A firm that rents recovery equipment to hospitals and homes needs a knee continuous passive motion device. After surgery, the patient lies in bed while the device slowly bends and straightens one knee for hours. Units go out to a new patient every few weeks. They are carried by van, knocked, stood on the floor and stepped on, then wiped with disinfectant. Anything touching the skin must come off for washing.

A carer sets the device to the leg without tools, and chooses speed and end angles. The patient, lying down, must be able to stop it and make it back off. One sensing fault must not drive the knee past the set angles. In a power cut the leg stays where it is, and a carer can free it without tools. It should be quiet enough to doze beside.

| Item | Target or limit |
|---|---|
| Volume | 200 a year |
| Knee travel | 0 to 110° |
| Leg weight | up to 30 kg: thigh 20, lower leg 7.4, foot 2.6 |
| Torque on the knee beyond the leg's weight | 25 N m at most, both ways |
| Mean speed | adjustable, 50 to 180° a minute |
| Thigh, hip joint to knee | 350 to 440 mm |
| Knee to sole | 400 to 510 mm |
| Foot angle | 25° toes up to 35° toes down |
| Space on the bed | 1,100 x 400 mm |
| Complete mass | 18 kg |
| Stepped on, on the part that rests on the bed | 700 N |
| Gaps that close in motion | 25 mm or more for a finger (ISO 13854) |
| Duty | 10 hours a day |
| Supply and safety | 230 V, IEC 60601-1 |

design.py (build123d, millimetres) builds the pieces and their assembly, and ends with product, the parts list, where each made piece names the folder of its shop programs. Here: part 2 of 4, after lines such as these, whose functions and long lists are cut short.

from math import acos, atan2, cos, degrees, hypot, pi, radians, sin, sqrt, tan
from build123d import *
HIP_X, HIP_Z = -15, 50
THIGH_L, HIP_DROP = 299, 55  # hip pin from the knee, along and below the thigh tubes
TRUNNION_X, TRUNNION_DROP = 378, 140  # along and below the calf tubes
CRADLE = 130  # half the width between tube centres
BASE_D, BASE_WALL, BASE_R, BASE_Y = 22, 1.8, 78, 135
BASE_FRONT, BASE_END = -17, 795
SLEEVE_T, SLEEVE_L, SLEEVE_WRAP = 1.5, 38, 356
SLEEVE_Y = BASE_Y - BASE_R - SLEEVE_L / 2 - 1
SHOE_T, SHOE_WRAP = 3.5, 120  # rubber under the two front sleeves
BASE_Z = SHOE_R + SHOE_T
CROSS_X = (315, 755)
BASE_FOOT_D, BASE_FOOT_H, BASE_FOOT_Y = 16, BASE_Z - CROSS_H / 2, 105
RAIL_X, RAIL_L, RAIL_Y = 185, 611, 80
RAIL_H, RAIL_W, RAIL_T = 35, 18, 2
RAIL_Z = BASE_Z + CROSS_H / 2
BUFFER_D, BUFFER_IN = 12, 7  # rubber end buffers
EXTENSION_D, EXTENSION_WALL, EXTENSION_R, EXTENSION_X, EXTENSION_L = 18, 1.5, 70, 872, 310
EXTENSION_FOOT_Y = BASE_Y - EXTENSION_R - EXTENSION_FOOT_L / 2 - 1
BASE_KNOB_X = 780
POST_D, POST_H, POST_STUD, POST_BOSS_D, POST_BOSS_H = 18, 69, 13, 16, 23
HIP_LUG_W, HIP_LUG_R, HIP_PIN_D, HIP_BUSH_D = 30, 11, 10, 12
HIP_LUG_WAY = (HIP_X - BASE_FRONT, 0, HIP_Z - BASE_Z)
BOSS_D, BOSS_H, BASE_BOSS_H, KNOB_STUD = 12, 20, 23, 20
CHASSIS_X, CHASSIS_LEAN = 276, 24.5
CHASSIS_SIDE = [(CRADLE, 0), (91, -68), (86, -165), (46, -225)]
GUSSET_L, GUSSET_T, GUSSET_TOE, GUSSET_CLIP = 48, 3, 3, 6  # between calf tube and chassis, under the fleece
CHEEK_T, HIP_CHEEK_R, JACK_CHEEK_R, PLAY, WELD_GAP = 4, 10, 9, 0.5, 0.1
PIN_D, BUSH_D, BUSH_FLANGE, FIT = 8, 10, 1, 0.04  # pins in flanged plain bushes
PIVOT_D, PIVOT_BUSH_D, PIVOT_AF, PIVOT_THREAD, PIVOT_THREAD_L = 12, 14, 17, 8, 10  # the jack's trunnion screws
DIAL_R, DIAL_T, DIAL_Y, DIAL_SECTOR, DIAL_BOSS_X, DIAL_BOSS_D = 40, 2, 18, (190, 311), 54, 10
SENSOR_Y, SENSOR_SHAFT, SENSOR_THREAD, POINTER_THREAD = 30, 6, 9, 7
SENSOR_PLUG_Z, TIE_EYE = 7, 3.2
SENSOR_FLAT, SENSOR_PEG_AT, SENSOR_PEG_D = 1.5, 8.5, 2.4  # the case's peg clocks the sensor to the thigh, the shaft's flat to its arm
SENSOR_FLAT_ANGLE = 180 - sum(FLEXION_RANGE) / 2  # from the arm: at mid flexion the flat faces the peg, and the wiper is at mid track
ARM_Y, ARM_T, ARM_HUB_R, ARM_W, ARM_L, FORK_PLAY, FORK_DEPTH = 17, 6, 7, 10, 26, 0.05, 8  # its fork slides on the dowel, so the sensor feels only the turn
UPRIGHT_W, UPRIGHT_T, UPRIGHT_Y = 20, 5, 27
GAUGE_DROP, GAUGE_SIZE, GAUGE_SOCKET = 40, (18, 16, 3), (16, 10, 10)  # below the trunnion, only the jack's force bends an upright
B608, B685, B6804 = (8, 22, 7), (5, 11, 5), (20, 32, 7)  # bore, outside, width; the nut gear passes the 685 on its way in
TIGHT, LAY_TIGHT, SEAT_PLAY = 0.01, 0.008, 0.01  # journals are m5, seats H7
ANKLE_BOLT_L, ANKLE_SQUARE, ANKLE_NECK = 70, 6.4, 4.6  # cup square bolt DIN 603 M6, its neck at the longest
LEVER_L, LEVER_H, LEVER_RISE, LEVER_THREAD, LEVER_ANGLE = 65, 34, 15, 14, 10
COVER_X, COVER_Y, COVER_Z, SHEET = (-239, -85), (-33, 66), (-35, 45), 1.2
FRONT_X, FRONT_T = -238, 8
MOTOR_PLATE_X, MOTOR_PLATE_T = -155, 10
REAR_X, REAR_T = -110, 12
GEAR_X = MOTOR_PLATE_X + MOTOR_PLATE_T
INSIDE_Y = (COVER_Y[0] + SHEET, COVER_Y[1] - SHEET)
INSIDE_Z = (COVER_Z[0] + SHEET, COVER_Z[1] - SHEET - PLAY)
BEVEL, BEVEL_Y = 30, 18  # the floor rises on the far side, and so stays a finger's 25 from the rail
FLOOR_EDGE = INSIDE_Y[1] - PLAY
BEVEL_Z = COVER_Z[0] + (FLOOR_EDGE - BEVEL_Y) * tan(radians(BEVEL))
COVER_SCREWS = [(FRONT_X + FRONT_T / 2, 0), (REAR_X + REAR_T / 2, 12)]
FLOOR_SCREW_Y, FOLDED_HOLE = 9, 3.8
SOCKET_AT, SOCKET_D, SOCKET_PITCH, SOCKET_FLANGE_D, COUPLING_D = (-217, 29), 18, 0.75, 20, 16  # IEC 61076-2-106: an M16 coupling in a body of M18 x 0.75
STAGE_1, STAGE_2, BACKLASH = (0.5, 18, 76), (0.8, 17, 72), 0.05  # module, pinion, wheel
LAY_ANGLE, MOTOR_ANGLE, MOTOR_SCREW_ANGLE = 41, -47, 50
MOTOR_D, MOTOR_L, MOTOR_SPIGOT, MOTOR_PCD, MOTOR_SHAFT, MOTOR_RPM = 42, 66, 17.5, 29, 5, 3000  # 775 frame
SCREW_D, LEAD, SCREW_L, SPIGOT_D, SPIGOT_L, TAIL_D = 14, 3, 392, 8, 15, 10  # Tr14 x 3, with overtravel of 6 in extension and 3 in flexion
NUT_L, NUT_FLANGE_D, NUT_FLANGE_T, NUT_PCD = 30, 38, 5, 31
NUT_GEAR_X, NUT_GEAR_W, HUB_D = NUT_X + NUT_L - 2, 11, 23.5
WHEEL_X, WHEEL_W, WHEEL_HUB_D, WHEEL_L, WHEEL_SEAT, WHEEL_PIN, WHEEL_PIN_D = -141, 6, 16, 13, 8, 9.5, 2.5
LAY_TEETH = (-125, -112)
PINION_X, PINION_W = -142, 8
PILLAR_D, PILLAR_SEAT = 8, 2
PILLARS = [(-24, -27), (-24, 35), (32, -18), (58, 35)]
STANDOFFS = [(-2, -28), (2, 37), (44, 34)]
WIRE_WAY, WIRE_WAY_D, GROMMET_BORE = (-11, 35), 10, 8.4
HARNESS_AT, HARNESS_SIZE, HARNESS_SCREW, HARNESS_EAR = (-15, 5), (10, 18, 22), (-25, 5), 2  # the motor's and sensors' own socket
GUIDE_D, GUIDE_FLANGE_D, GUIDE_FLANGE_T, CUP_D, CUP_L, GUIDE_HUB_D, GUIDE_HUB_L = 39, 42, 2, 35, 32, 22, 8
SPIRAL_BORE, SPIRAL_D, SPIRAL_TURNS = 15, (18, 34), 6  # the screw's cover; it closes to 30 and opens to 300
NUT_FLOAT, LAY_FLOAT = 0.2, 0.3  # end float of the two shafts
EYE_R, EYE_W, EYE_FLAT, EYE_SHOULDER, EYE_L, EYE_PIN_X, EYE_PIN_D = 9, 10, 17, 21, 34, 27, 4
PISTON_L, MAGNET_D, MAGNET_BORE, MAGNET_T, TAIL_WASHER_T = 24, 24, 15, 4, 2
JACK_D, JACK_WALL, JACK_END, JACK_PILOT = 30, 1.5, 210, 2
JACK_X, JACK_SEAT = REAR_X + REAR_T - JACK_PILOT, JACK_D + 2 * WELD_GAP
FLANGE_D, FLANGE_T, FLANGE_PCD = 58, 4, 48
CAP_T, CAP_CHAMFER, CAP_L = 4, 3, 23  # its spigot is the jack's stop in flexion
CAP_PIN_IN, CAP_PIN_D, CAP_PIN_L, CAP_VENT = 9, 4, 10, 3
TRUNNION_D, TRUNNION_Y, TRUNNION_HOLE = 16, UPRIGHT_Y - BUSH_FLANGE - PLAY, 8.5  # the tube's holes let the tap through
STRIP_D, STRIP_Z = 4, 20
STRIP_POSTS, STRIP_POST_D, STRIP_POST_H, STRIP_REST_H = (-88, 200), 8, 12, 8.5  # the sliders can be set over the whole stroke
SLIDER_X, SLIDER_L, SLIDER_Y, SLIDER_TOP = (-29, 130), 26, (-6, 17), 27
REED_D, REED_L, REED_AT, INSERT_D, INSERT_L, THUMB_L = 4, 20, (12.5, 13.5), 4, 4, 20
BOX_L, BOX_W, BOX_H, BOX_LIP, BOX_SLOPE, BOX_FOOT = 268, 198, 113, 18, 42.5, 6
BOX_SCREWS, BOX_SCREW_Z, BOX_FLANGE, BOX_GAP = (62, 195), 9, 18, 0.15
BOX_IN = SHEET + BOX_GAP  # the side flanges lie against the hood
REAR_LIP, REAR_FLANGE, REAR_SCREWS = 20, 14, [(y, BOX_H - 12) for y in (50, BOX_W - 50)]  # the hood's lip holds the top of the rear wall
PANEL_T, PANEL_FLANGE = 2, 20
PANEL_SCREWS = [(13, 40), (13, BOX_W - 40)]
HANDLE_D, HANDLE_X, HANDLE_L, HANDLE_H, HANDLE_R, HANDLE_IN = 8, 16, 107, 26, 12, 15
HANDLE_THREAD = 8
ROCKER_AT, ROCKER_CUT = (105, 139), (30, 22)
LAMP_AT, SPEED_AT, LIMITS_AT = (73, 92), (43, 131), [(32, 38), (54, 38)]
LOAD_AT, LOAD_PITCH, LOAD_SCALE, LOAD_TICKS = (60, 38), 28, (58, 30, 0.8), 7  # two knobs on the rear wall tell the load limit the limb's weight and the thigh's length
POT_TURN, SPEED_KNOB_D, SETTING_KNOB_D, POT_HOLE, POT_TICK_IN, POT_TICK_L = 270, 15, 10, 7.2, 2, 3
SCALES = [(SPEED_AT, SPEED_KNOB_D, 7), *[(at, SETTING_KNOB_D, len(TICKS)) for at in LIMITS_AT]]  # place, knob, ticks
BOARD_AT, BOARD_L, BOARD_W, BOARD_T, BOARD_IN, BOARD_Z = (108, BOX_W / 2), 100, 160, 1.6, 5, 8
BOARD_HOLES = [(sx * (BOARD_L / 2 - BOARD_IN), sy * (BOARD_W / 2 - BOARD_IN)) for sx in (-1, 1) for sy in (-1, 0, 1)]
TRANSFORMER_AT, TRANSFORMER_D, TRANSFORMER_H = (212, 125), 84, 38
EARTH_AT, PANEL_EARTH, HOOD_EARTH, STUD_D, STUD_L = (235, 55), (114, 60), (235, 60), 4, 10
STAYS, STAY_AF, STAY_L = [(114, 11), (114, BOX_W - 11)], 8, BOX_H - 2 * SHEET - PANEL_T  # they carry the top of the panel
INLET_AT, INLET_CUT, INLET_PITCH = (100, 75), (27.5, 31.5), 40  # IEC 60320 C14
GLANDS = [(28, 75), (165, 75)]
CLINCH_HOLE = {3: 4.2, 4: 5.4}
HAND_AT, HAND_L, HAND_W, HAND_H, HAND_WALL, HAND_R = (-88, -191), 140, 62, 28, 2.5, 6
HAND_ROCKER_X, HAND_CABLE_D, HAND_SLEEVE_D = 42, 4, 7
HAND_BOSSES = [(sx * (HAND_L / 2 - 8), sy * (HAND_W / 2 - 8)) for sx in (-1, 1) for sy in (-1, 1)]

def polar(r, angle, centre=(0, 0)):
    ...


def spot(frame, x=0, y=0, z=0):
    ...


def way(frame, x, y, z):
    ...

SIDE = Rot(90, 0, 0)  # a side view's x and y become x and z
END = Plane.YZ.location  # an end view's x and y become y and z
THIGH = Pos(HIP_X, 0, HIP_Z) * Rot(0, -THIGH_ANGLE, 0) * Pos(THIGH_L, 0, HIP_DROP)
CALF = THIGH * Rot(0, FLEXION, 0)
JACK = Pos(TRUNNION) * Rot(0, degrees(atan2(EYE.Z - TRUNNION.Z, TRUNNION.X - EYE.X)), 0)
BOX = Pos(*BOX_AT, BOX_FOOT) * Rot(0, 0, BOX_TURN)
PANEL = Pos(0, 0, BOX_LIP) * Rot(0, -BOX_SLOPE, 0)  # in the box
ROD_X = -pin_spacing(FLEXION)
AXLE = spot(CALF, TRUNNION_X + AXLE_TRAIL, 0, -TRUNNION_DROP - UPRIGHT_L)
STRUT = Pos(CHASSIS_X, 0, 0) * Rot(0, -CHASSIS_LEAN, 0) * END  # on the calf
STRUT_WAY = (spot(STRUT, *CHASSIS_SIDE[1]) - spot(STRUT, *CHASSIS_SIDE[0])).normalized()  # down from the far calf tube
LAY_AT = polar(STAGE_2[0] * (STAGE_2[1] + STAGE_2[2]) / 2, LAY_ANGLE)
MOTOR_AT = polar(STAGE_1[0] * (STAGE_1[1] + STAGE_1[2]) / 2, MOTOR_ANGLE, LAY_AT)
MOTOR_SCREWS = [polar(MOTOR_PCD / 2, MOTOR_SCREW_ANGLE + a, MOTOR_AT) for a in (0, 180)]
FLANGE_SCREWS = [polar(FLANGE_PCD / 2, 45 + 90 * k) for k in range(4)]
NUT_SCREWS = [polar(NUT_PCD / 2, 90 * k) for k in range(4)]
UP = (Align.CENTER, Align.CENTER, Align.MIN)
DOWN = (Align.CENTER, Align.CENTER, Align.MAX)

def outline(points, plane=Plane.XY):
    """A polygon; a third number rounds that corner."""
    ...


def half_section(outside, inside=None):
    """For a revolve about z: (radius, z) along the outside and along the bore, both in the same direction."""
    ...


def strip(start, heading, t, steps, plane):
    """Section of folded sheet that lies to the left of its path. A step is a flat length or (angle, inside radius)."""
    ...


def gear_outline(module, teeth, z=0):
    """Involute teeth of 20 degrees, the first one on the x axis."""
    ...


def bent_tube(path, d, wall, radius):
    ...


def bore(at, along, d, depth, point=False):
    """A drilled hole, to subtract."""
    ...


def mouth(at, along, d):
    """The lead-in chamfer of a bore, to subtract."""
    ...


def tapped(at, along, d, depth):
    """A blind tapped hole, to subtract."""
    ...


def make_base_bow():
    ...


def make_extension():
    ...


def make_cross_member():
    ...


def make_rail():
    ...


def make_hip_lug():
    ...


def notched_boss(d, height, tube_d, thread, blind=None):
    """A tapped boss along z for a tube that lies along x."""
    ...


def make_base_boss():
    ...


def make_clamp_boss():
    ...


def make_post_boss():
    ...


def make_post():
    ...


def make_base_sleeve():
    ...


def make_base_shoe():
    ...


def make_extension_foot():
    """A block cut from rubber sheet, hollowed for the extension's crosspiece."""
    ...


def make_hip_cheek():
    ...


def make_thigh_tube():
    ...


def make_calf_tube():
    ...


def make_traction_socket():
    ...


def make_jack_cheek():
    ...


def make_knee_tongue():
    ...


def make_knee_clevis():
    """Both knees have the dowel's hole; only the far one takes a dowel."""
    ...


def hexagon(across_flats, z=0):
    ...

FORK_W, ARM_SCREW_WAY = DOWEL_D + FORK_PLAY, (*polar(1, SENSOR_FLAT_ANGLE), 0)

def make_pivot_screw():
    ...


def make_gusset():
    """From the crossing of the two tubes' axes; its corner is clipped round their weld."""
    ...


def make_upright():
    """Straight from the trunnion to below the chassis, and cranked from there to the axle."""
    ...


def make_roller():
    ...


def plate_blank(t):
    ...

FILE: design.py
def edge_holes(t, height):
    """The cover's and the floor's M3 holes in a plate's edges: place, direction."""
    return [((INSIDE_Y[0], height, t / 2), (1, 0, 0)), ((INSIDE_Y[1], height, t / 2), (-1, 0, 0)), ((FLOOR_SCREW_Y, INSIDE_Z[0], t / 2), (0, 1, 0))]


EDGE_THREAD, BEARING_RELIEF = 6, 1
NUT_SEAT, LAY_SEAT = B6804[1] + SEAT_PLAY, B685[1] + SEAT_PLAY  # the bearings are pressed on their shafts, and slip into the plates
FRONT_WAYS = edge_holes(FRONT_T, COVER_SCREWS[0][1])
REAR_WAYS = edge_holes(REAR_T, COVER_SCREWS[1][1])


def make_front_plate():
    with BuildPart() as part:
        add(plate_blank(FRONT_T))
        Hole(GUIDE_D / 2)
        add(mouth((0, 0, 0), (0, 0, 1), GUIDE_D), mode=Mode.SUBTRACT)
        with Locations(*STANDOFFS):
            Hole(2.25)
        for at, along in FRONT_WAYS:
            add(tapped(at, along, 3, EDGE_THREAD), mode=Mode.SUBTRACT)
    return part.part


def gear_seats(nut_float=0, lay_float=0):
    """What motor plate and rear plate share, from their gear face: place, diameter, depth (None: through)."""
    return [((0, 0), NUT_SEAT, B6804[2] + nut_float), ((0, 0), 28.5, B6804[2] + BEARING_RELIEF), ((0, 0), SCREW_D + 2, None),
            (LAY_AT, LAY_SEAT, B685[2] + lay_float), (LAY_AT, 9, B685[2] + BEARING_RELIEF), (WIRE_WAY, WIRE_WAY_D, None),
            *[(p, PILLAR_D, PILLAR_SEAT) for p in PILLARS], *[(p, 4.5, None) for p in PILLARS]]


MOTOR_PLATE_SEATS = gear_seats() + [(MOTOR_AT, MOTOR_SPIGOT, None)] + [(p, 4.5, None) for p in MOTOR_SCREWS]
REAR_PLATE_SEATS = gear_seats(NUT_FLOAT, LAY_FLOAT)
MOTOR_PLATE_THREADS = STANDOFFS + [HARNESS_SCREW]
GEAR_MOUTHS = [((0, 0), NUT_SEAT), (LAY_AT, LAY_SEAT), (WIRE_WAY, WIRE_WAY_D), *[(p, PILLAR_D) for p in PILLARS]]


def make_motor_plate():
    with BuildPart() as part:
        add(plate_blank(MOTOR_PLATE_T))
        for at, d, depth in MOTOR_PLATE_SEATS + [(p, 4, None) for p in MOTOR_PLATE_THREADS]:
            with Locations((*at, MOTOR_PLATE_T)):
                Cylinder(d / 2, depth or MOTOR_PLATE_T, align=DOWN, mode=Mode.SUBTRACT)
        for at, d in GEAR_MOUTHS:
            add(mouth((*at, MOTOR_PLATE_T), (0, 0, -1), d), mode=Mode.SUBTRACT)
    return part.part


def make_rear_plate():
    with BuildPart() as part:
        add(plate_blank(REAR_T))
        for at, d, depth in REAR_PLATE_SEATS + [(p, 4, None) for p in FLANGE_SCREWS]:
            with Locations(at):
                Cylinder(d / 2, depth or REAR_T, align=UP, mode=Mode.SUBTRACT)
        with Locations((0, 0, REAR_T)):
            Cylinder(JACK_SEAT / 2, JACK_PILOT, align=DOWN, mode=Mode.SUBTRACT)
        add(mouth((0, 0, REAR_T), (0, 0, -1), JACK_SEAT), mode=Mode.SUBTRACT)
        for at, d in GEAR_MOUTHS:
            add(mouth((*at, 0), (0, 0, 1), d), mode=Mode.SUBTRACT)
        for at, along in REAR_WAYS:
            add(tapped(at, along, 3, EDGE_THREAD), mode=Mode.SUBTRACT)
    return part.part


def rod(d, length, chamfer=0.3):
    return [(d / 2 - chamfer, 0), (d / 2, chamfer), (d / 2, length - chamfer), (d / 2 - chamfer, length)]


def plain_bore(d, length):
    return [(d / 2, 0), (d / 2, length)]


PILLAR_L, PILLAR_THREAD = REAR_X - GEAR_X + 2 * PILLAR_SEAT, 10
PILLAR = rod(PILLAR_D - FIT, PILLAR_L)


def make_pillar():
    with BuildPart() as part:
        revolve(half_section(PILLAR), Axis.Z)
        add(tapped((0, 0, 0), (0, 0, 1), 4, PILLAR_THREAD), mode=Mode.SUBTRACT)
        add(tapped((0, 0, PILLAR_L), (0, 0, -1), 4, PILLAR_THREAD), mode=Mode.SUBTRACT)
    return part.part


tip_r = lambda module, teeth: module * (teeth / 2 + 1)
PINION = plain_bore(2 * tip_r(*STAGE_1[:2]), PINION_W)
PINION_BORE = MOTOR_SHAFT - 0.02  # pressed on the motor's shaft


def make_motor_pinion():
    with BuildPart() as part:
        extrude(gear_outline(*STAGE_1[:2]), PINION_W, dir=(0, 0, 1))
        Hole(PINION_BORE / 2)
    return part.part


WHEEL = plain_bore(2 * tip_r(STAGE_1[0], STAGE_1[2]), WHEEL_W) + [(WHEEL_HUB_D / 2, WHEEL_W), (WHEEL_HUB_D / 2, WHEEL_L - 0.4), (WHEEL_HUB_D / 2 - 0.4, WHEEL_L)]


def make_first_wheel():
    with BuildPart() as part:
        extrude(gear_outline(STAGE_1[0], STAGE_1[2]), WHEEL_W, dir=(0, 0, 1))
        revolve(half_section(WHEEL[2:]), Axis.Z)
        Hole(WHEEL_SEAT / 2)
        with Locations((0, 0, WHEEL_PIN)):
            Cylinder(WHEEL_PIN_D / 2, WHEEL_HUB_D, rotation=(0, 90, 0), mode=Mode.SUBTRACT)
    return part.part


LAY_X, LAY_JOURNAL, LAY_SHOULDER = GEAR_X - B685[2], (B685[0] + LAY_TIGHT) / 2, 3.3
LAYSHAFT = [(r, x - LAY_X) for r, x in [
    (LAY_JOURNAL - 0.3, LAY_X), (LAY_JOURNAL, LAY_X + 0.3), (LAY_JOURNAL, GEAR_X), (LAY_SHOULDER, GEAR_X), (LAY_SHOULDER, GEAR_X + 1), ((WHEEL_SEAT - FIT) / 2, GEAR_X + 1.5),
    ((WHEEL_SEAT - FIT) / 2, WHEEL_X + WHEEL_L), (5.5, WHEEL_X + WHEEL_L), (5.5, LAY_TEETH[0]), (tip_r(*STAGE_2[:2]), LAY_TEETH[0]), (tip_r(*STAGE_2[:2]), LAY_TEETH[1]),
    (LAY_SHOULDER, LAY_TEETH[1]), (LAY_SHOULDER, REAR_X), (LAY_JOURNAL, REAR_X), (LAY_JOURNAL, REAR_X + B685[2] - 0.3), (LAY_JOURNAL - 0.3, REAR_X + B685[2])]]


def make_layshaft():
    with BuildPart() as part:
        revolve(half_section(LAYSHAFT[:9]), Axis.Z)
        extrude(gear_outline(*STAGE_2[:2], LAY_TEETH[0] - LAY_X), LAY_TEETH[1] - LAY_TEETH[0], dir=(0, 0, 1))
        revolve(half_section(LAYSHAFT[11:]), Axis.Z)
        with Locations((0, 0, WHEEL_X + WHEEL_PIN - LAY_X)):
            Cylinder(WHEEL_PIN_D / 2, WHEEL_HUB_D, rotation=(0, 90, 0), mode=Mode.SUBTRACT)
    return part.part


NUT_HUB, NUT_GEAR_L, NUT_JOURNAL = REAR_X - NUT_GEAR_X, REAR_X + B6804[2] - NUT_GEAR_X, (B6804[0] + TIGHT) / 2
NUT_GEAR = plain_bore(2 * tip_r(STAGE_2[0], STAGE_2[2]), NUT_GEAR_W) + [
    (HUB_D / 2, NUT_GEAR_W), (HUB_D / 2, NUT_HUB), (NUT_JOURNAL, NUT_HUB), (NUT_JOURNAL, NUT_GEAR_L - 0.4), (NUT_JOURNAL - 0.4, NUT_GEAR_L)]
NUT_GEAR_BORE = [(NUT_FLANGE_D / 2 + 0.32, 0), (NUT_FLANGE_D / 2 + 0.02, 0.3), (NUT_FLANGE_D / 2 + 0.02, 2), (7.5, 2), (7.5, NUT_GEAR_L)]


def make_nut_gear():
    with BuildPart() as part:
        extrude(gear_outline(STAGE_2[0], STAGE_2[2]), NUT_GEAR_W, dir=(0, 0, 1))
        revolve(half_section(NUT_GEAR[2:]), Axis.Z)
        revolve(half_section(NUT_GEAR_BORE), Axis.Z, mode=Mode.SUBTRACT)
        with Locations(*NUT_SCREWS):
            Hole(1.5)
    return part.part


SPACER_L = NUT_L - NUT_FLANGE_T - B6804[2]
SPACER, SPACER_BORE = rod(HUB_D, SPACER_L, 0.2), plain_bore(B6804[0] + 0.1, SPACER_L)


def make_nut_spacer():
    with BuildPart() as part:
        revolve(half_section(SPACER, SPACER_BORE), Axis.Z)
    return part.part


CUP_FLOOR, GUIDE_R = CUP_L - GUIDE_FLANGE_T, (GUIDE_D + 0.08) / 2  # the screw's cover seats in the cup, and presses the flange onto the front plate
GUIDE_L = CUP_FLOOR + GUIDE_HUB_L
GUIDE = [(GUIDE_FLANGE_D / 2, -GUIDE_FLANGE_T), (GUIDE_FLANGE_D / 2, 0), (GUIDE_R, 0), (GUIDE_R, FRONT_T), (GUIDE_R - 0.3, FRONT_T + 1),
         (GUIDE_R - 0.3, CUP_FLOOR + 3), (GUIDE_HUB_D / 2, CUP_FLOOR + 3), (GUIDE_HUB_D / 2, GUIDE_L)]
GUIDE_BORE = [(CUP_D / 2 + 0.5, -GUIDE_FLANGE_T), (CUP_D / 2, 0.5 - GUIDE_FLANGE_T), (CUP_D / 2, CUP_FLOOR),
              (SCREW_D / 2 + 0.65, CUP_FLOOR), (SCREW_D / 2 + 0.15, CUP_FLOOR + 0.5), (SCREW_D / 2 + 0.15, GUIDE_L)]


def make_guide_bush():
    with BuildPart() as part:
        revolve(half_section(GUIDE, GUIDE_BORE), Axis.Z)
    return part.part


EYE_SHANK = [(EYE_R, 0), (EYE_R, EYE_SHOULDER), (SCREW_D / 2, EYE_SHOULDER), (SCREW_D / 2, EYE_L - 0.3), (SCREW_D / 2 - 0.3, EYE_L)]


def make_rod_eye():
    with BuildPart() as part:
        Sphere(EYE_R)
        revolve(half_section(EYE_SHANK), Axis.Z)
        with Locations(*[(0, s * (EYE_W / 2 + EYE_R), EYE_FLAT) for s in (-1, 1)]):
            Box(4 * EYE_R, 2 * EYE_R, 4 * EYE_R, align=DOWN, mode=Mode.SUBTRACT)
        Cylinder(BUSH_D / 2, 2 * EYE_R, rotation=(90, 0, 0), mode=Mode.SUBTRACT)
        add(bore((0, 0, EYE_L), (0, 0, -1), SPIGOT_D, SPIGOT_L + 1, point=True), mode=Mode.SUBTRACT)
        with Locations((0, 0, EYE_PIN_X)):
            Cylinder(EYE_PIN_D / 2, 2 * EYE_R, rotation=(90, 0, 0), mode=Mode.SUBTRACT)
    return part.part


PISTON_HUB = PISTON_L + MAGNET_T + 0.2  # the hub takes the pull at the extension stop past the magnet, straight to the tail washer
PISTON = rod(JACK_D - 2 * JACK_WALL - 0.6, PISTON_L, 1) + [(MAGNET_BORE / 2 - 0.1, PISTON_L), (MAGNET_BORE / 2 - 0.1, PISTON_HUB)]
PISTON_BORE = plain_bore(TAIL_D, PISTON_HUB)


def make_piston():
    with BuildPart() as part:
        revolve(half_section(PISTON, PISTON_BORE), Axis.Z)
    return part.part


JACK_HOLES = [*[((s * JACK_D / 2, 0, -JACK_X), (-s, 0, 0), TRUNNION_HOLE) for s in (-1, 1)], ((0, -JACK_D / 2, JACK_END - JACK_X - CAP_PIN_IN), (0, 1, 0), CAP_PIN_D)]


def make_jack_tube():
    with BuildPart() as part:
        with BuildSketch():
            Circle(JACK_D / 2)
            Circle(JACK_D / 2 - JACK_WALL, mode=Mode.SUBTRACT)
        extrude(amount=JACK_END - JACK_X)
        for at, along, d in JACK_HOLES:
            add(bore(at, along, d, JACK_D / 2), mode=Mode.SUBTRACT)
    return part.part


def make_tube_flange():
    with BuildPart() as part:
        with BuildSketch():
            Circle(FLANGE_D / 2)
            Circle(JACK_SEAT / 2, mode=Mode.SUBTRACT)
            with Locations(*FLANGE_SCREWS):
                Circle(2.25, mode=Mode.SUBTRACT)
        extrude(amount=FLANGE_T)
    return part.part


def make_trunnion_boss():
    return notched_boss(TRUNNION_D, TRUNNION_Y, JACK_D, PIVOT_THREAD)


CAP_R = JACK_D / 2 - JACK_WALL - 0.2  # room for the unmachined bore of the tube; the pin holds the cap
CAP = [(CAP_R - 0.6, -CAP_L), (CAP_R, 0.6 - CAP_L), (CAP_R, 0), (JACK_D / 2, 0), (JACK_D / 2, CAP_T - CAP_CHAMFER), (JACK_D / 2 - CAP_CHAMFER, CAP_T)]


def make_tube_cap():
    with BuildPart() as part:
        revolve(half_section(CAP), Axis.Z)
        Hole(CAP_VENT / 2)  # lets the air past the piston
        add(bore((0, -CAP_R, -CAP_PIN_IN), (0, 1, 0), CAP_PIN_D, CAP_PIN_L - 1, point=True), mode=Mode.SUBTRACT)
    return part.part


STRIP_HOLE_D, STRIP_HOLE_Z = STRIP_D + 0.3, STRIP_Z - JACK_D / 2
SLIDER_GAP, SLIDER_END = SLIDER_X[1] - SLIDER_X[0] - SLIDER_L, (SLIDER_L + STRIP_POST_D) / 2
SLIDER_RANGES = [(STRIP_POSTS[0] + SLIDER_END - SLIDER_X[0], SLIDER_GAP), (-SLIDER_GAP, STRIP_POSTS[1] - SLIDER_END - SLIDER_X[1])]
STRIP_L = STRIP_POSTS[1] - STRIP_POSTS[0] + STRIP_POST_D


def strip_eye(height):
    with BuildPart() as part:
        Cylinder(STRIP_POST_D / 2, height, align=UP)
        with Locations((0, 0, STRIP_HOLE_Z)):
            Cylinder(STRIP_HOLE_D / 2, STRIP_POST_D, rotation=(0, 90, 0), mode=Mode.SUBTRACT)
    return part.part


def make_strip_rest():
    return strip_eye(STRIP_REST_H)


def make_strip_post():
    with BuildPart() as part:
        add(strip_eye(STRIP_POST_H))
        add(bore((0, 0, STRIP_HOLE_Z), (0, 0, 1), 3, STRIP_POST_H), mode=Mode.SUBTRACT)
    return part.part


def make_switch_strip():
    with BuildPart() as part:
        Cylinder(STRIP_D / 2, STRIP_L)
    return part.part


def make_switch_slider():
    with BuildPart() as part:
        extrude(outline([(SLIDER_Y[0], 10), (SLIDER_Y[1], 10), (SLIDER_Y[1], SLIDER_TOP, 4), (SLIDER_Y[0], SLIDER_TOP, 3)]), SLIDER_L / 2, both=True)
        Hole(JACK_D / 2 + 0.2)
        with Locations((0, STRIP_Z)):
            Hole(STRIP_HOLE_D / 2)
        with Locations(REED_AT):
            Hole(REED_D / 2 + 0.1)
        add(bore((0, STRIP_Z, 0), (1, 0, 0), 3.2, SLIDER_Y[1]), mode=Mode.SUBTRACT)
        add(bore((SLIDER_Y[1], STRIP_Z, 0), (-1, 0, 0), INSERT_D, INSERT_L), mode=Mode.SUBTRACT)
    return part.part


def make_drive_cover():
    corner, shoulder = (-90, SHEET), COVER_Z[1] - 2 * SHEET
    steps = [shoulder - COVER_Z[0], corner, COVER_Y[1] - COVER_Y[0] - 4 * SHEET, corner, shoulder - BEVEL_Z]
    with BuildPart() as part:
        extrude(strip((INSIDE_Y[0], COVER_Z[0]), 90, SHEET, steps, Plane.YZ.offset(COVER_X[0])), COVER_X[1] - COVER_X[0], dir=(1, 0, 0))
        with BuildSketch(Plane.XZ), Locations(*COVER_SCREWS):
            Circle(FOLDED_HOLE / 2)
        extrude(amount=100, both=True, mode=Mode.SUBTRACT)
        add(bore((SOCKET_AT[0], 0, SOCKET_AT[1]), (0, -1, 0), SOCKET_D + 0.2, 100), mode=Mode.SUBTRACT)
    return part.part


def make_drive_floor():
    near, taken = INSIDE_Y[0] + PLAY, 2 * SHEET * tan(radians(BEVEL / 2))
    steps = [BEVEL_Y - near - taken, (BEVEL, SHEET), (FLOOR_EDGE - BEVEL_Y) / cos(radians(BEVEL)) - taken]
    with BuildPart() as part:
        extrude(strip((near, 0), 0, SHEET, steps, Plane.YZ.offset(COVER_X[0])), COVER_X[1] - COVER_X[0], dir=(1, 0, 0))
        with Locations(*[(x, FLOOR_SCREW_Y) for x, _ in COVER_SCREWS]):
            Hole(1.7)
    return part.part


# ---------------------------------------------------------------- control box
BOX_TOP_X = (BOX_H - 2 * SHEET - BOX_LIP) / tan(radians(BOX_SLOPE))
BOARD_POSTS = [(BOARD_AT[0] + x, BOARD_AT[1] + y) for x, y in BOARD_HOLES]
INLET_SCREWS = [(INLET_AT[0] + s * INLET_PITCH / 2, INLET_AT[1]) for s in (-1, 1)]
HANDLE_FEET = [(x, y) for y in (HANDLE_IN, BOX_W - HANDLE_IN) for x in (HANDLE_X, HANDLE_X + HANDLE_L)]
HANDLE_PATH = [(0, 0, 0), (0, 0, HANDLE_H), (HANDLE_L, 0, HANDLE_H), (HANDLE_L, 0, 0)]
POTS = [at for at, _, _ in SCALES]
LOAD_HOLES = [(s * LOAD_PITCH / 2, 0) for s in (-1, 1)]
LOAD_POTS = [(LOAD_AT[0] + y, LOAD_AT[1]) for y, _ in LOAD_HOLES]


def knob_ticks(scales, middle=0):
    """Place and direction of each tick round the knobs."""
    return [(polar(d / 2 + POT_TICK_IN + POT_TICK_L / 2, a, at), a) for at, d, n in scales for a in (middle + POT_TURN * (k / (n - 1) - 0.5) for k in range(n))]


PANEL_TICKS, LOAD_SCALE_TICKS = knob_ticks(SCALES), knob_ticks([(at, SETTING_KNOB_D, LOAD_TICKS) for at in LOAD_HOLES], 90)


def make_case():
    corner, edge, front, back = (90, SHEET), BOX_IN + 2 * SHEET, 3, BOX_L - 2 * SHEET
    top, leg, rib = BOX_H - 3 * SHEET, BOX_FLANGE - 2 * SHEET, REAR_FLANGE - 2 * SHEET
    with BuildPart() as part:
        extrude(strip((front, 0), 0, SHEET, [back - front, corner, BOX_FLANGE], Plane.XZ.offset(-edge - SHEET)), BOX_W - 2 * (edge + SHEET), dir=(0, 1, 0))
        with Locations((front, BOX_W / 2)):
            Box(back - front - SHEET, BOX_W - 2 * edge, SHEET, align=(Align.MIN, Align.CENTER, Align.MIN))
        sides = [leg, corner, BOX_W - 2 * edge, corner, leg]
        extrude(strip((BOX_IN, BOX_FLANGE), -90, SHEET, sides, Plane.YZ.offset(PANEL_FLANGE + 4)), back - PANEL_FLANGE - 7, dir=(1, 0, 0))
        wall = [rib, corner, BOX_W - 2 * edge, corner, rib]
        extrude(strip((BOX_L - REAR_FLANGE, BOX_IN), 0, SHEET, wall, Plane.XY.offset(BOX_FLANGE + 2)), top - BOX_FLANGE - 2, dir=(0, 0, 1))
        with BuildSketch():
            for places, d in ((BOARD_POSTS, CLINCH_HOLE[3]), (PANEL_SCREWS, FOLDED_HOLE), (STAYS, 4.5), ([TRANSFORMER_AT], 5.5), ([EARTH_AT], STUD_D)):
                with Locations(*places):
                    Circle(d / 2)
        extrude(amount=SHEET, mode=Mode.SUBTRACT)
        with BuildSketch(Plane.YZ.offset(BOX_L)):
            for places, d in ((GLANDS, 12.2), (LOAD_POTS, POT_HOLE), (INLET_SCREWS + REAR_SCREWS, CLINCH_HOLE[3])):
                with Locations(*places):
                    Circle(d / 2)
            with Locations(INLET_AT):
                RectangleRounded(*INLET_CUT, 1)
        extrude(amount=-SHEET, mode=Mode.SUBTRACT)
        with BuildSketch(Plane.XZ), Locations(*[(x, BOX_SCREW_Z) for x in BOX_SCREWS]):
            Circle(CLINCH_HOLE[3] / 2)
        extrude(amount=-BOX_W, mode=Mode.SUBTRACT)
    return part.part


def make_hood():
    corner, side = (-90, SHEET), BOX_H - 2 * SHEET
    with BuildPart() as part:
        extrude(strip((SHEET, 0), 90, SHEET, [side, corner, BOX_W - 4 * SHEET, corner, side], Plane.YZ), BOX_L, dir=(1, 0, 0))
        extrude(outline([(0, BOX_LIP), (BOX_TOP_X, side), (BOX_TOP_X, BOX_H), (0, BOX_H)], Plane.XZ), -BOX_W, mode=Mode.SUBTRACT)
        with Locations((BOX_L, BOX_W / 2, BOX_H)):
            Box(2 * SHEET, BOX_W - 4 * SHEET, 2 * SHEET, mode=Mode.SUBTRACT)
        lip = [corner, REAR_LIP - 2 * SHEET]
        extrude(strip((BOX_L - SHEET, BOX_H - SHEET), 0, SHEET, lip, Plane.XZ.offset(-3 * SHEET)), BOX_W - 6 * SHEET, dir=(0, 1, 0))
        with BuildSketch(Plane.YZ.offset(BOX_L)), Locations(*REAR_SCREWS):
            Circle(FOLDED_HOLE / 2)
        extrude(amount=SHEET, mode=Mode.SUBTRACT)
        with BuildSketch(Plane.XZ), Locations(*[(x, BOX_SCREW_Z) for x in BOX_SCREWS]):
            Circle(FOLDED_HOLE / 2)
        extrude(amount=-BOX_W, mode=Mode.SUBTRACT)
        add(bore((HOOD_EARTH[0], BOX_W, HOOD_EARTH[1]), (0, -1, 0), STUD_D, 2 * SHEET), mode=Mode.SUBTRACT)
    return part.part


def make_panel():
    back = lambda angle: 2 * PANEL_T * tan(radians(angle / 2))
    rise = 90 - BOX_SLOPE
    slope = (BOX_H - SHEET - BOX_LIP) / sin(radians(BOX_SLOPE))
    steps = [PANEL_FLANGE - back(BOX_SLOPE), (BOX_SLOPE, PANEL_T), slope - back(BOX_SLOPE) - back(rise), (rise, PANEL_T),
             BOX_LIP - SHEET - back(rise) - back(90), (90, PANEL_T), PANEL_FLANGE - back(90)]
    start = (slope * cos(radians(BOX_SLOPE)) + PANEL_FLANGE, BOX_H - SHEET)
    with BuildPart() as part:
        extrude(strip(start, 180, PANEL_T, steps, Plane.XZ.offset(-BOX_IN - 1)), BOX_W - 2 * BOX_IN - 2, dir=(0, 1, 0))
        with BuildSketch(Plane(PANEL)):
            for places, d in ((HANDLE_FEET, 4.5), (POTS, POT_HOLE), ([LAMP_AT], 5.1)):
                with Locations(*places):
                    Circle(d / 2)
            with Locations(ROCKER_AT):
                Rectangle(*ROCKER_CUT)
        extrude(amount=-PANEL_T, mode=Mode.SUBTRACT)
        with Locations(*[PANEL * Pos(*at) * Rot(0, 0, a) for at, a in PANEL_TICKS]):
            Box(POT_TICK_L, 0.2, 0.3, align=DOWN, mode=Mode.SUBTRACT)
        with Locations(*PANEL_SCREWS):
            Cylinder(CLINCH_HOLE[3] / 2, 2 * (SHEET + PANEL_T), mode=Mode.SUBTRACT)
        for p in STAYS + [PANEL_EARTH]:
            add(bore((*p, BOX_H), (0, 0, -1), STUD_D, 2 * PANEL_T), mode=Mode.SUBTRACT)
    return part.part


def make_load_scale():
    length, width, t = LOAD_SCALE
    with BuildPart() as part:
        with BuildSketch():
            RectangleRounded(length, width, 3)
            with Locations(*LOAD_HOLES):
                Circle(POT_HOLE / 2, mode=Mode.SUBTRACT)
        extrude(amount=t)
        with Locations(*[Pos(*at, t) * Rot(0, 0, a) for at, a in LOAD_SCALE_TICKS]):
            Box(POT_TICK_L, 0.2, 0.3, align=DOWN, mode=Mode.SUBTRACT)
    return part.part


def make_panel_stay():
    with BuildPart() as part:
        extrude(hexagon(STAY_AF), STAY_L)
        add(tapped((0, 0, 0), (0, 0, 1), STUD_D, STUD_L), mode=Mode.SUBTRACT)
        add(tapped((0, 0, STAY_L), (0, 0, -1), STUD_D, STUD_L), mode=Mode.SUBTRACT)
    return part.part

def make_handle():
    with BuildPart() as part:
        add(bent_tube(HANDLE_PATH, HANDLE_D, 0, HANDLE_R))
        for x in (0, HANDLE_L):
            add(tapped((x, 0, 0), (0, 0, 1), 4, HANDLE_THREAD), mode=Mode.SUBTRACT)
    return part.part


def make_board():
    with BuildPart() as part:
        with BuildSketch():
            Rectangle(BOARD_L, BOARD_W)
            with Locations(*BOARD_HOLES):
                Circle(1.6, mode=Mode.SUBTRACT)
        extrude(amount=BOARD_T)
    return part.part


# ---------------------------------------------------------------- hand switch
def hand_shell():
    """A half that is open at z = 0, with its screw bosses and the seat of the cable's sleeve."""
    depth = HAND_H / 2
    with BuildPart() as part:
        with BuildSketch():
            RectangleRounded(HAND_L, HAND_W, HAND_R)
        extrude(amount=depth)
        fillet(part.edges().group_by(Axis.Z)[-1], 3)
        with BuildSketch():
            RectangleRounded(HAND_L - 2 * HAND_WALL, HAND_W - 2 * HAND_WALL, HAND_R - HAND_WALL)
        extrude(amount=depth - HAND_WALL, mode=Mode.SUBTRACT)
        with Locations(*HAND_BOSSES):
            Cylinder(4.5, depth - 1, align=UP)
        add(bore((HAND_L / 2, 0, 0), (-1, 0, 0), HAND_SLEEVE_D, 2 * HAND_WALL), mode=Mode.SUBTRACT)
    return part.part


def make_hand_front():
    with BuildPart() as part:
        add(hand_shell())
        with BuildSketch(Plane.XY.offset(HAND_H / 2)):
            RectangleRounded(HAND_L - 22, HAND_W - 18, 2)
        extrude(amount=-0.8, mode=Mode.SUBTRACT)
        with Locations((HAND_ROCKER_X, 0, HAND_H / 2)):
            Box(19.2, 12.9, 8, mode=Mode.SUBTRACT)
        with Locations(*HAND_BOSSES):
            Cylinder(1.15, 9, align=UP, mode=Mode.SUBTRACT)
    return part.part


def make_hand_back():
    with BuildPart() as part:
        add(hand_shell())
        with Locations(*[(*p, HAND_H / 2) for p in HAND_BOSSES]):
            CounterBoreHole(1.65, 3.1, HAND_H / 2 - 3)
    return part.part


# ---------------------------------------------------------------- bought parts
def ring(inside, outside, height, z=0):
    with BuildPart() as part:
        with BuildSketch(Plane.XY.offset(z)):
            Circle(outside / 2)
            Circle(inside / 2, mode=Mode.SUBTRACT)
        extrude(amount=height)
    return part.part


def turned(outside, inside=None):
    with BuildPart() as part:
        revolve(half_section(outside, inside), Axis.Z)
    return part.part


def make_cap_screw(d, length):
    with BuildPart() as part:
        Cylinder(d / 2, length, align=DOWN)
        Cylinder({3: 5.5, 4: 7, 5: 8.5}[d] / 2, d, align=UP)
        extrude(hexagon({3: 2.5, 4: 3, 5: 4}[d], d), -d / 2, mode=Mode.SUBTRACT)
    return part.part


def make_button_screw(d, length):
    head, height = 0.95 * d, 0.55 * d
    with BuildPart() as part:
        with BuildSketch(Plane.XZ):
            with BuildLine():
                Polyline((0.4 * d, height), (0, height), (0, -length), (d / 2, -length), (d / 2, 0), (head, 0), (head, 0.08 * d))
                RadiusArc((0.4 * d, height), (head, 0.08 * d), d)
            make_face()
        revolve(axis=Axis.Z)
        extrude(hexagon({3: 2, 4: 2.5, 5: 3}[d], height), -0.35 * d, mode=Mode.SUBTRACT)
    return part.part


def make_countersunk_screw(d, length):
    with BuildPart() as part:
        revolve(half_section([(d / 2, -length), (d / 2, -0.62 * d), (1.12 * d, 0)]), Axis.Z)
        extrude(hexagon(2.5), -1.8, mode=Mode.SUBTRACT)
    return part.part


def make_tapping_screw():
    with BuildPart() as part:
        revolve(half_section([(0.3, -9.5), (1.45, -7.2), (1.45, 0), (2.75, 0), (2.75, 1.4), (1.8, 2.4)]), Axis.Z)
        with Locations((0, 0, 2.4)):
            Box(3, 0.7, 2.4, mode=Mode.SUBTRACT)
            Box(0.7, 3, 2.4, mode=Mode.SUBTRACT)
    return part.part


def make_set_screw(d, length):
    with BuildPart() as part:
        Cylinder(d / 2, length, align=DOWN)
        extrude(hexagon(d / 2), -1.5, mode=Mode.SUBTRACT)
    return part.part


def make_nut(d, across_flats, height, collar=0):
    with BuildPart() as part:
        extrude(hexagon(across_flats), height)
        if collar:
            Cylinder(0.47 * across_flats, height + collar, align=UP)
        Hole(d / 2)
    return part.part


def make_clinch_nut(d, outside, height):
    return turned([(CLINCH_HOLE[d] / 2, -0.9), (CLINCH_HOLE[d] / 2, 0), (outside / 2, 0), (outside / 2, height)], [(d / 2, -0.9), (d / 2, height)])


def make_e_clip(groove, outside, t):
    with BuildPart() as part:
        add(ring(groove, outside, t))
        Box(outside, 0.85 * groove, 2 * t, align=(Align.MIN, Align.CENTER, Align.CENTER), mode=Mode.SUBTRACT)
    return part.part


def make_cable_tie(d):
    with BuildPart() as part:
        with BuildSketch():
            Circle(d / 2 + 1)
            with Locations((d / 2 + TIE_EYE, 0)):
                Circle(2.8)
                Circle(1.6, mode=Mode.SUBTRACT)
            Circle(d / 2, mode=Mode.SUBTRACT)
        extrude(amount=1.8, both=True)
    return part.part


def make_flanged_bush(d, outside, flange, length):
    tight = outside / 2 + 0.025
    return turned([(tight, -length), (tight, 0), (flange / 2, 0), (flange / 2, BUSH_FLANGE)], [(d / 2, -length), (d / 2, BUSH_FLANGE)])


def make_knob(stud_length):
    with BuildPart() as part:
        with BuildSketch(Plane.XY.offset(10)):
            Circle(15)
            with PolarLocations(20, 6):
                Circle(7.5, mode=Mode.SUBTRACT)
        extrude(amount=10)
        Cylinder(7, 10, align=UP)
        revolve(half_section([(2.3, -stud_length), (3, 0.7 - stud_length), (3, 0)]), Axis.Z)
        with Locations((0, 0, 20)):
            Cylinder(8, 0.8, align=DOWN, mode=Mode.SUBTRACT)
    return part.part


def make_ankle_bolt():
    with BuildPart() as part:
        revolve(half_section([(2.3, -ANKLE_BOLT_L), (3, 0.7 - ANKLE_BOLT_L), (3, 0), (8, 0), (8, 0.8), (5.5, 2.6), (2, 3.4)]), Axis.Z)
        Box(ANKLE_SQUARE, ANKLE_SQUARE, ANKLE_NECK, align=DOWN)
    return part.part


def make_ankle_lever():
    root = LEVER_H - 7
    with BuildPart() as part:
        revolve(half_section([(7, 0), (7, 6), (9, 8), (9, LEVER_H - 3), (6, LEVER_H)]), Axis.Z)
        extrude(outline([(0, root - 5), (LEVER_L, root + LEVER_RISE - 3, 2.5), (LEVER_L, root + LEVER_RISE + 3, 2.5), (0, root + 5)], Plane.XZ), 5.5, both=True)
        Cylinder(3, LEVER_THREAD, align=UP, mode=Mode.SUBTRACT)
    return part.part


def make_thumb_screw():
    return turned([(1.1, -THUMB_L), (1.5, 0.4 - THUMB_L), (1.5, 0), (5.5, 0), (6, 0.5), (6, 2), (5.5, 2.5)])


def make_buffer():
    with BuildPart() as part:
        Cylinder(BUFFER_D / 2, 12, align=UP)
        Cylinder(2, 7, align=UP, mode=Mode.SUBTRACT)
    return part.part


def make_motor():
    with BuildPart() as part:
        Cylinder(MOTOR_D / 2, MOTOR_L, align=DOWN)
        Cylinder(MOTOR_SPIGOT / 2 - 0.02, 4.5, align=UP)
        with Locations((0, 0, -MOTOR_L)):
            Cylinder(7.5, 4, align=DOWN)
            with GridLocations(1, 30, 1, 2):
                Box(4.8, 0.8, 5, align=DOWN)
        with GridLocations(MOTOR_PCD, 1, 2, 1):
            Cylinder(2, 7, align=DOWN, mode=Mode.SUBTRACT)
        Cylinder(MOTOR_SHAFT / 2 + 0.03, 40, mode=Mode.SUBTRACT)
    return part.part


def make_motor_shaft():
    return turned([(MOTOR_SHAFT / 2, -19.9), (MOTOR_SHAFT / 2, PINION_X + PINION_W - MOTOR_PLATE_X)])


TAIL_L = PISTON_HUB + 0.1  # the tail washer seats on steel, so neither piston nor magnet is squeezed


def make_lead_screw():
    """Rolled Tr14 x 3; its supplier machines the ends, and turns and drills the nut, to these sizes."""
    r, tail = (SPIGOT_D - FIT) / 2, (TAIL_D - 0.2) / 2
    with BuildPart() as part:
        revolve(half_section([(r, -SPIGOT_L), (r, 0), (SCREW_D / 2, 0), (SCREW_D / 2, SCREW_L), (tail, SCREW_L), (tail, SCREW_L + TAIL_L)]), Axis.Z)
        with Locations((0, 0, EYE_PIN_X - EYE_L)):
            Cylinder(EYE_PIN_D / 2, SCREW_D, rotation=(90, 0, 0), mode=Mode.SUBTRACT)
        with Locations((0, 0, SCREW_L + TAIL_L)):
            Cylinder(2.5, 12, align=DOWN, mode=Mode.SUBTRACT)
    return part.part


def make_lead_nut():
    body = NUT_L - NUT_FLANGE_T
    with BuildPart() as part:
        revolve(half_section([(NUT_JOURNAL, 0), (NUT_JOURNAL, body), (NUT_FLANGE_D / 2, body), (NUT_FLANGE_D / 2, NUT_L)], plain_bore(SCREW_D + 0.06, NUT_L)), Axis.Z)
        with Locations(*NUT_SCREWS):
            Hole(1.7)
    return part.part


SPIRAL_X = (ROD_X + EYE_SHOULDER, FRONT_X + CUP_FLOOR)


def make_spiral_spring():
    step, rise = (SPIRAL_X[1] - SPIRAL_X[0]) / SPIRAL_TURNS, (SPIRAL_D[1] - SPIRAL_D[0]) / 2 / (SPIRAL_TURNS - 1)
    outside = [(SPIRAL_D[0] / 2 + k * rise, (k + end) * step) for k in range(SPIRAL_TURNS) for end in (0, 1)]
    return turned(outside, [(SPIRAL_BORE / 2, 0), (SPIRAL_BORE / 2, step), (SPIRAL_D[1] / 2 - 1.5, SPIRAL_TURNS * step)])


def make_harness_socket():
    """Twelve poles at 3, keyed; it lies on the motor plate with its mouth down."""
    (w, h, deep), ear = HARNESS_SIZE, HARNESS_SCREW[0] - HARNESS_AT[0]
    with BuildPart() as part:
        Box(w, h, deep + HARNESS_EAR, align=DOWN)
        with Locations((ear / 2, 0)):
            Box(w - ear, w, HARNESS_EAR, align=DOWN)
        with Locations((ear, 0)):
            Hole(2.25)
        with Locations((0, -h / 2, -HARNESS_EAR - deep / 2)):
            Box(w - 2, h, deep - 2, mode=Mode.SUBTRACT)
    return part.part


def make_harness_plug():
    w, h, deep = HARNESS_SIZE
    with BuildPart() as part:
        with Locations((0, -h / 2, -HARNESS_EAR - deep / 2)):
            Box(w - 1.96, h / 2, deep - 1.96, align=(Align.CENTER, Align.MIN, Align.CENTER))
            Box(w - 1, 12, deep - 1, align=(Align.CENTER, Align.MAX, Align.CENTER))
    return part.part


STANDOFF_L = MOTOR_PLATE_X - FRONT_X - FRONT_T


def make_hex_standoff():
    with BuildPart() as part:
        extrude(hexagon(7), STANDOFF_L)
        Cylinder(2, 8, align=DOWN)
        with Locations((0, 0, STANDOFF_L)):
            Cylinder(2, 10, align=DOWN, mode=Mode.SUBTRACT)
    return part.part


def make_grommet():
    return turned([(WIRE_WAY_D / 2 + 0.03, -MOTOR_PLATE_T), (WIRE_WAY_D / 2 + 0.03, 0), (WIRE_WAY_D / 2 + 1.2, 0), (WIRE_WAY_D / 2 + 1.2, 1.5)],
                  [(GROMMET_BORE / 2, -MOTOR_PLATE_T), (GROMMET_BORE / 2, 1.5)])


def make_drive_socket():
    """Twelve-pole panel socket, IEC 61076-2-106."""
    body, flange = SOCKET_D / 2, SOCKET_FLANGE_D / 2
    return turned([(body, -11), (body, 0), (flange, 0), (flange, 2), (body, 2), (body, 9)], [(0, -11), (0, 1), (COUPLING_D / 2, 1), (COUPLING_D / 2, 9)])


def make_drive_plug():
    return turned([(COUPLING_D / 2, 1), (COUPLING_D / 2, 9), (9, 9), (9, 22), (7.5, 24), (7.5, 44), (4.5, 56)])


def make_knee_sensor():
    with BuildPart() as part:
        add(turned([(5, -8), (5, 0), (11, 0), (11, 13), (9.5, 15)], [(3.03, -8), (3.03, 5), (0, 5), (0, 15)]))
        add(bore((-SENSOR_PEG_AT, 0, 0), (0, 0, -1), SENSOR_PEG_D, DIAL_T - 0.2))
        add(bore((0, 6, SENSOR_PLUG_Z), (0, 1, 0), 9, 9))
        add(bore((0, 9, SENSOR_PLUG_Z), (0, 1, 0), 6, 6), mode=Mode.SUBTRACT)
    return part.part


def make_sensor_plug():
    return turned([(3.02, -6), (3.02, 0), (4.2, 0), (4.2, 7), (2.5, 11)])


def make_hand_sleeve():
    neck = HAND_SLEEVE_D / 2
    outside = [(5, -HAND_WALL - 3), (5, -HAND_WALL), (neck, -HAND_WALL), (neck, 0), (4.5, 0), (2.8, 14)]
    return turned(outside, [(HAND_CABLE_D / 2, -HAND_WALL - 3), (HAND_CABLE_D / 2, 14)])


SENSOR_REACH = SENSOR_Y + DIAL_T - ARM_Y
GAUGE_MOUTH = (-GAUGE_SOCKET[0] / 2, 0, GAUGE_SIZE[2] + GAUGE_SOCKET[2] / 2)


def make_sensor_shaft():
    with BuildPart() as part:
        add(turned([(SENSOR_SHAFT / 2 - 0.01, -SENSOR_REACH), (SENSOR_SHAFT / 2 - 0.01, 4.9)]))
        with Locations((SENSOR_FLAT, 0, -SENSOR_REACH)):
            Box(SENSOR_SHAFT, SENSOR_SHAFT, ARM_T, align=(Align.MIN, Align.CENTER, Align.MIN), mode=Mode.SUBTRACT)
    return part.part


def make_load_gauge():
    """A potted pair of grids, one along each edge of the upright, with a socket whose mouth faces -x."""
    with BuildPart() as part:
        Box(*GAUGE_SIZE, align=UP)
        with Locations((0, 0, GAUGE_SIZE[2])):
            Box(*GAUGE_SOCKET, align=UP)
        add(bore(GAUGE_MOUTH, (1, 0, 0), 6, 6), mode=Mode.SUBTRACT)
    return part.part


def make_panel_pot():
    return turned([(8.5, -10), (8.5, 0), (3.5, 0), (3.5, 5), (3, 5), (3, 12)])


def make_pointer_knob(d):
    r = d / 2
    with BuildPart() as part:
        add(turned([(r, 0), (r, 2), (0.9 * r, 3), (0.85 * r, 11), (0.7 * r, 12)], [(2.985, 0), (2.985, 7), (0, 7), (0, 12)]))
        extrude(outline([(0.7 * r, -1.5), (r + 1.5, 0), (0.7 * r, 1.5)]), 8)
    return part.part


def make_lamp():
    with BuildPart() as part:
        revolve(half_section([(2.9, 0), (2.9, 1), (2.5, 1), (2.5, 6.1)]), Axis.Z)
        with Locations((0, 0, 6.1)):
            Sphere(2.5)
        Box(3, 0.5, 4, align=DOWN)
    return part.part


def make_rocker(length, width, depth, panel):
    """A snap-in rocker switch: bezel, rocker, body with its barbs, and tabs."""
    with BuildPart() as part:
        Box(length + 2, width + 2.3, 2, align=UP)
        Box(length, width, depth, align=DOWN)
        extrude(outline([(1.2 - length / 2, 2), (length / 2 - 1.2, 2), (length / 2 - 1.2, 5), (0, 3.1), (1.2 - length / 2, 3.1)], Plane.XZ), width / 2 - 1.3, both=True)
        for s in (-1, 1):
            extrude(outline([(s * length / 2, -panel), (s * (length / 2 + 0.6), -panel), (s * length / 2, -panel - 5)], Plane.XZ), 3, both=True)
        with Locations((0, 0, -depth)):
            Box(0.4 * length, 0.4 * width, 6, align=DOWN)
    return part.part


def make_inlet():
    with BuildPart() as part:
        with BuildSketch():
            RectangleRounded(INLET_PITCH + 9, INLET_CUT[1] + 3, 5)
            with GridLocations(INLET_PITCH, 1, 2, 1):
                Circle(1.7, mode=Mode.SUBTRACT)
        extrude(amount=3)
        with BuildSketch():
            RectangleRounded(INLET_CUT[0] - 0.5, INLET_CUT[1] - 0.5, 1.5)
        extrude(amount=-22)
        extrude(outline([(-12, -3), (12, -3), (12, 8), (7, 13), (-7, 13), (-12, 8)], Plane.XY.offset(3)), -17, mode=Mode.SUBTRACT)
        with Locations((-7, 3, -14), (7, 3, -14), (0, 7, -14)):
            Box(2, 4, 14, align=UP)
        with Locations((0, -10, 3)):
            Box(22, 8, 1, align=UP)  # fuse drawer
    return part.part


def make_transformer():
    with BuildPart() as part:
        Cylinder(TRANSFORMER_D / 2, TRANSFORMER_H, align=UP)
        fillet(part.edges().filter_by(GeomType.CIRCLE), 8)
        Cylinder(2.5, 14, align=UP, mode=Mode.SUBTRACT)
    return part.part


def make_gland():
    with BuildPart() as part:
        extrude(hexagon(15), 3.5)
        revolve(half_section([(6, -8), (6, 5.5), (8.35, 5.5), (8.35, 16), (6, 22)]), Axis.Z)
        Hole(3.1)
    return part.part


# ---------------------------------------------------------------- places
SIDES = (-1, 1)
X, Y, Z = (1, 0, 0), (0, 1, 0), (0, 0, 1)


def aim(frame, at, z_dir, x_dir=None):
    """A place in a link's frame with the piece's z along z_dir."""
    return frame * Plane(at, x_dir or (Y if z_dir[0] else X), z_dir).location


def station(x, at=(0, 0), turn=0):
    """A place on one of the jack's shafts."""
    return JACK * Pos(x, *at) * END * Rot(0, 0, turn)


def meshing(turn, teeth, direction, other_teeth):
    """The turn of a gear that lies in that direction from one of so many teeth and that turn."""
    return direction + 180 + (180 + (direction - turn) * teeth) / other_teeth


GROUND = Location()
FLIP = Rot(180, 0, 0)
LAY_TURN = meshing(0, STAGE_2[2], LAY_ANGLE, STAGE_2[1])
PINION_TURN = meshing(LAY_TURN, STAGE_1[2], MOTOR_ANGLE, STAGE_1[1])
BUFFERS = [(x, s) for x in (RAIL_X + BUFFER_IN, RAIL_X + RAIL_L - BUFFER_IN) for s in SIDES]
SET_SCREW_L = 5
EARTHS = [(BOX * Pos(*EARTH_AT, SHEET), SHEET), (BOX * Pos(*PANEL_EARTH, BOX_H - SHEET - PANEL_T) * FLIP, PANEL_T),
          (aim(BOX, (HOOD_EARTH[0], BOX_W - SHEET, HOOD_EARTH[1]), (0, -1, 0)), SHEET)]  # on case, panel and hood, with the sheet's thickness
GUSSETS = [CALF * Plane((CHASSIS_X, s * CRADLE, 0), X, Vector(X).cross(Vector(0, s * STRUT_WAY.Y, STRUT_WAY.Z))).location for s in SIDES]
TUBE_TIE = aim(CALF, (56, CRADLE, 0), X, (0, 5, -14))
STRUT_TIE = aim(CALF, Vector(CHASSIS_X, CRADLE, 0) + STRUT_WAY * (GUSSET_L + 14), tuple(STRUT_WAY), way(STRUT, 0, 0, -1))
LEG_ENDS = [spot(STRUT, *p) for p in CHASSIS_SIDE[1:3]]
LEG_TIE = aim(CALF, LEG_ENDS[0] + (LEG_ENDS[1] - LEG_ENDS[0]) * 0.6, tuple(LEG_ENDS[0] - LEG_ENDS[1]), way(STRUT, 0, 0, -1))

if __name__ == "__main__":
    knee = lambda s, out, frame=THIGH: aim(frame, (0, s * (CRADLE + out), 0), (0, s, 0))
    wheel = lambda s, out: aim(GROUND, (AXLE.X, s * out, AXLE.Z), (0, s, 0))
    trunnion = lambda s, out, frame=JACK: aim(frame, (0, s * out, 0), (0, s, 0))
    panel = lambda at, z=0: BOX * PANEL * Pos(*at, z)
    rear = lambda at, x=0: BOX * Pos(BOX_L + x, *at) * END
    KNOBS = [panel(p) for p in POTS] + [rear(p, LOAD_SCALE[2]) * Rot(0, 0, 90) for p in LOAD_POTS]
    UPRIGHTS = CALF * Pos(TRUNNION_X, 0, -TRUNNION_DROP)
    ARM_SCREW = aim(knee(1, ARM_Y, CALF), (*polar(SENSOR_FLAT + SET_SCREW_L, SENSOR_FLAT_ANGLE), ARM_T / 2), ARM_SCREW_WAY, Z)
    GAUGES = [aim(UPRIGHTS, (0, s * UPRIGHT_Y, -GAUGE_DROP), (0, -s, 0)) for s in SIDES]
    HIP, ROD = THIGH * Pos(-THIGH_L, 0, -HIP_DROP), JACK * Pos(ROD_X, 0, 0)

    cross_member, rail, base_boss, sleeve, buffer = make_cross_member(), make_rail(), make_base_boss(), make_base_sleeve(), make_buffer()
    clamp_boss, knob, hip_cheek, jack_cheek = make_clamp_boss(), make_knob(KNOB_STUD), make_hip_cheek(), make_jack_cheek()
    thigh_tube, calf_tube, socket, tongue, clevis = make_thigh_tube(), make_calf_tube(), make_traction_socket(), make_knee_tongue(), make_knee_clevis()
    upright, roller, pivot_screw, pillar, handle = make_upright(), make_roller(), make_pivot_screw(), make_pillar(), make_handle()
    trunnion_boss, slider, standoff = make_trunnion_boss(), make_switch_slider(), make_hex_standoff()
    hip_bush, bush = make_flanged_bush(HIP_PIN_D, HIP_BUSH_D, 18, 9), make_flanged_bush(PIN_D, BUSH_D, 15, 4)
    pivot_bush, gusset, thumb_screw, setting_knob = make_flanged_bush(PIVOT_D, PIVOT_BUSH_D, 20, 4), make_gusset(), make_thumb_screw(), make_pointer_knob(SETTING_KNOB_D)
    m3x6, m3x8, m4x8, m4x14, m5x8 = (make_button_screw(*size) for size in ((3, 6), (3, 8), (4, 8), (4, 14), (5, 8)))
    m3x12, m4x12, m4x16, set_screw = make_cap_screw(3, 12), make_cap_screw(4, 12), make_cap_screw(4, 16), make_set_screw(3, SET_SCREW_L)
    clinch3, clinch4, gland, pot, tapping = make_clinch_nut(3, 6.3, 1.5), make_clinch_nut(4, 7.9, 2), make_gland(), make_panel_pot(), make_tapping_screw()
    clinch_stud = turned([(STUD_D / 2, 0), (STUD_D / 2, STUD_L)])

    assembly = Compound(children=[
        Pos(BASE_FRONT, 0, BASE_Z) * Rot(0, 0, -90) * make_base_bow(),  # Base bow-1
        *[Pos(x, 0, BASE_Z) * SIDE * cross_member for x in CROSS_X],  # Cross member
        *[aim(GROUND, (RAIL_X + RAIL_L / 2, s * RAIL_Y, RAIL_Z + RAIL_H / 2), (0, -s, 0)) * rail for s in SIDES],  # Rail
        aim(GROUND, (HIP_X, 0, HIP_Z), (0, -1, 0), HIP_LUG_WAY) * make_hip_lug(),  # Hip lug-1
        *[Pos(BASE_KNOB_X, s * BASE_Y, BASE_Z) * base_boss for s in SIDES],  # Base boss
        *[Pos(BASE_FRONT + BASE_R + SLEEVE_L / 2 + 1, s * BASE_Y, BASE_Z) * sleeve for s in SIDES],  # Base sleeve
        *[Pos(BASE_FRONT, s * SLEEVE_Y, BASE_Z) * Rot(0, 0, 90) * sleeve for s in SIDES],  # Base sleeve
        *[Pos(BASE_FRONT, s * SLEEVE_Y, BASE_Z) * Rot(0, 0, 90) * Rot(SHOE_WRAP / 2 - 180, 0, 0) * make_base_shoe() for s in SIDES],  # Base shoe
        *[Pos(x, s * BASE_FOOT_Y, BASE_FOOT_H) * turned([(BASE_FOOT_D / 2 - 1, -BASE_FOOT_H), (BASE_FOOT_D / 2, 0)]) for x in CROSS_X for s in SIDES],  # Base foot
        *[aim(GROUND, (x, s * (RAIL_Y - RAIL_T), RAIL_Z + RAIL_H / 2), (0, -s, 0)) * buffer for x, s in BUFFERS],  # Buffer
        *[aim(GROUND, (x, s * RAIL_Y, RAIL_Z + RAIL_H / 2), (0, s, 0)) * m4x8 for x, s in BUFFERS],  # Buffer screw
        *[aim(HIP, (0, s * HIP_LUG_W / 2, 0), (0, s, 0)) * hip_bush for s in SIDES],  # Hip bush
        *[Pos(BASE_KNOB_X, s * BASE_Y, BASE_Z + EXTENSION_D / 2 + KNOB_STUD) * knob for s in SIDES],  # Base knob
        Pos(EXTENSION_X, 0, BASE_Z) * Rot(0, 0, 90) * make_extension(),  # Extension-1
        Pos(EXTENSION_X, 0, BASE_Z) * Rot(0, 0, 90) * make_post_boss(),  # Post boss-1
        Pos(EXTENSION_X, 0, BASE_Z + POST_BOSS_H) * make_post(),  # Post-1
        *[Pos(EXTENSION_X, s * EXTENSION_FOOT_Y, 0) * make_extension_foot() for s in SIDES],  # Extension foot
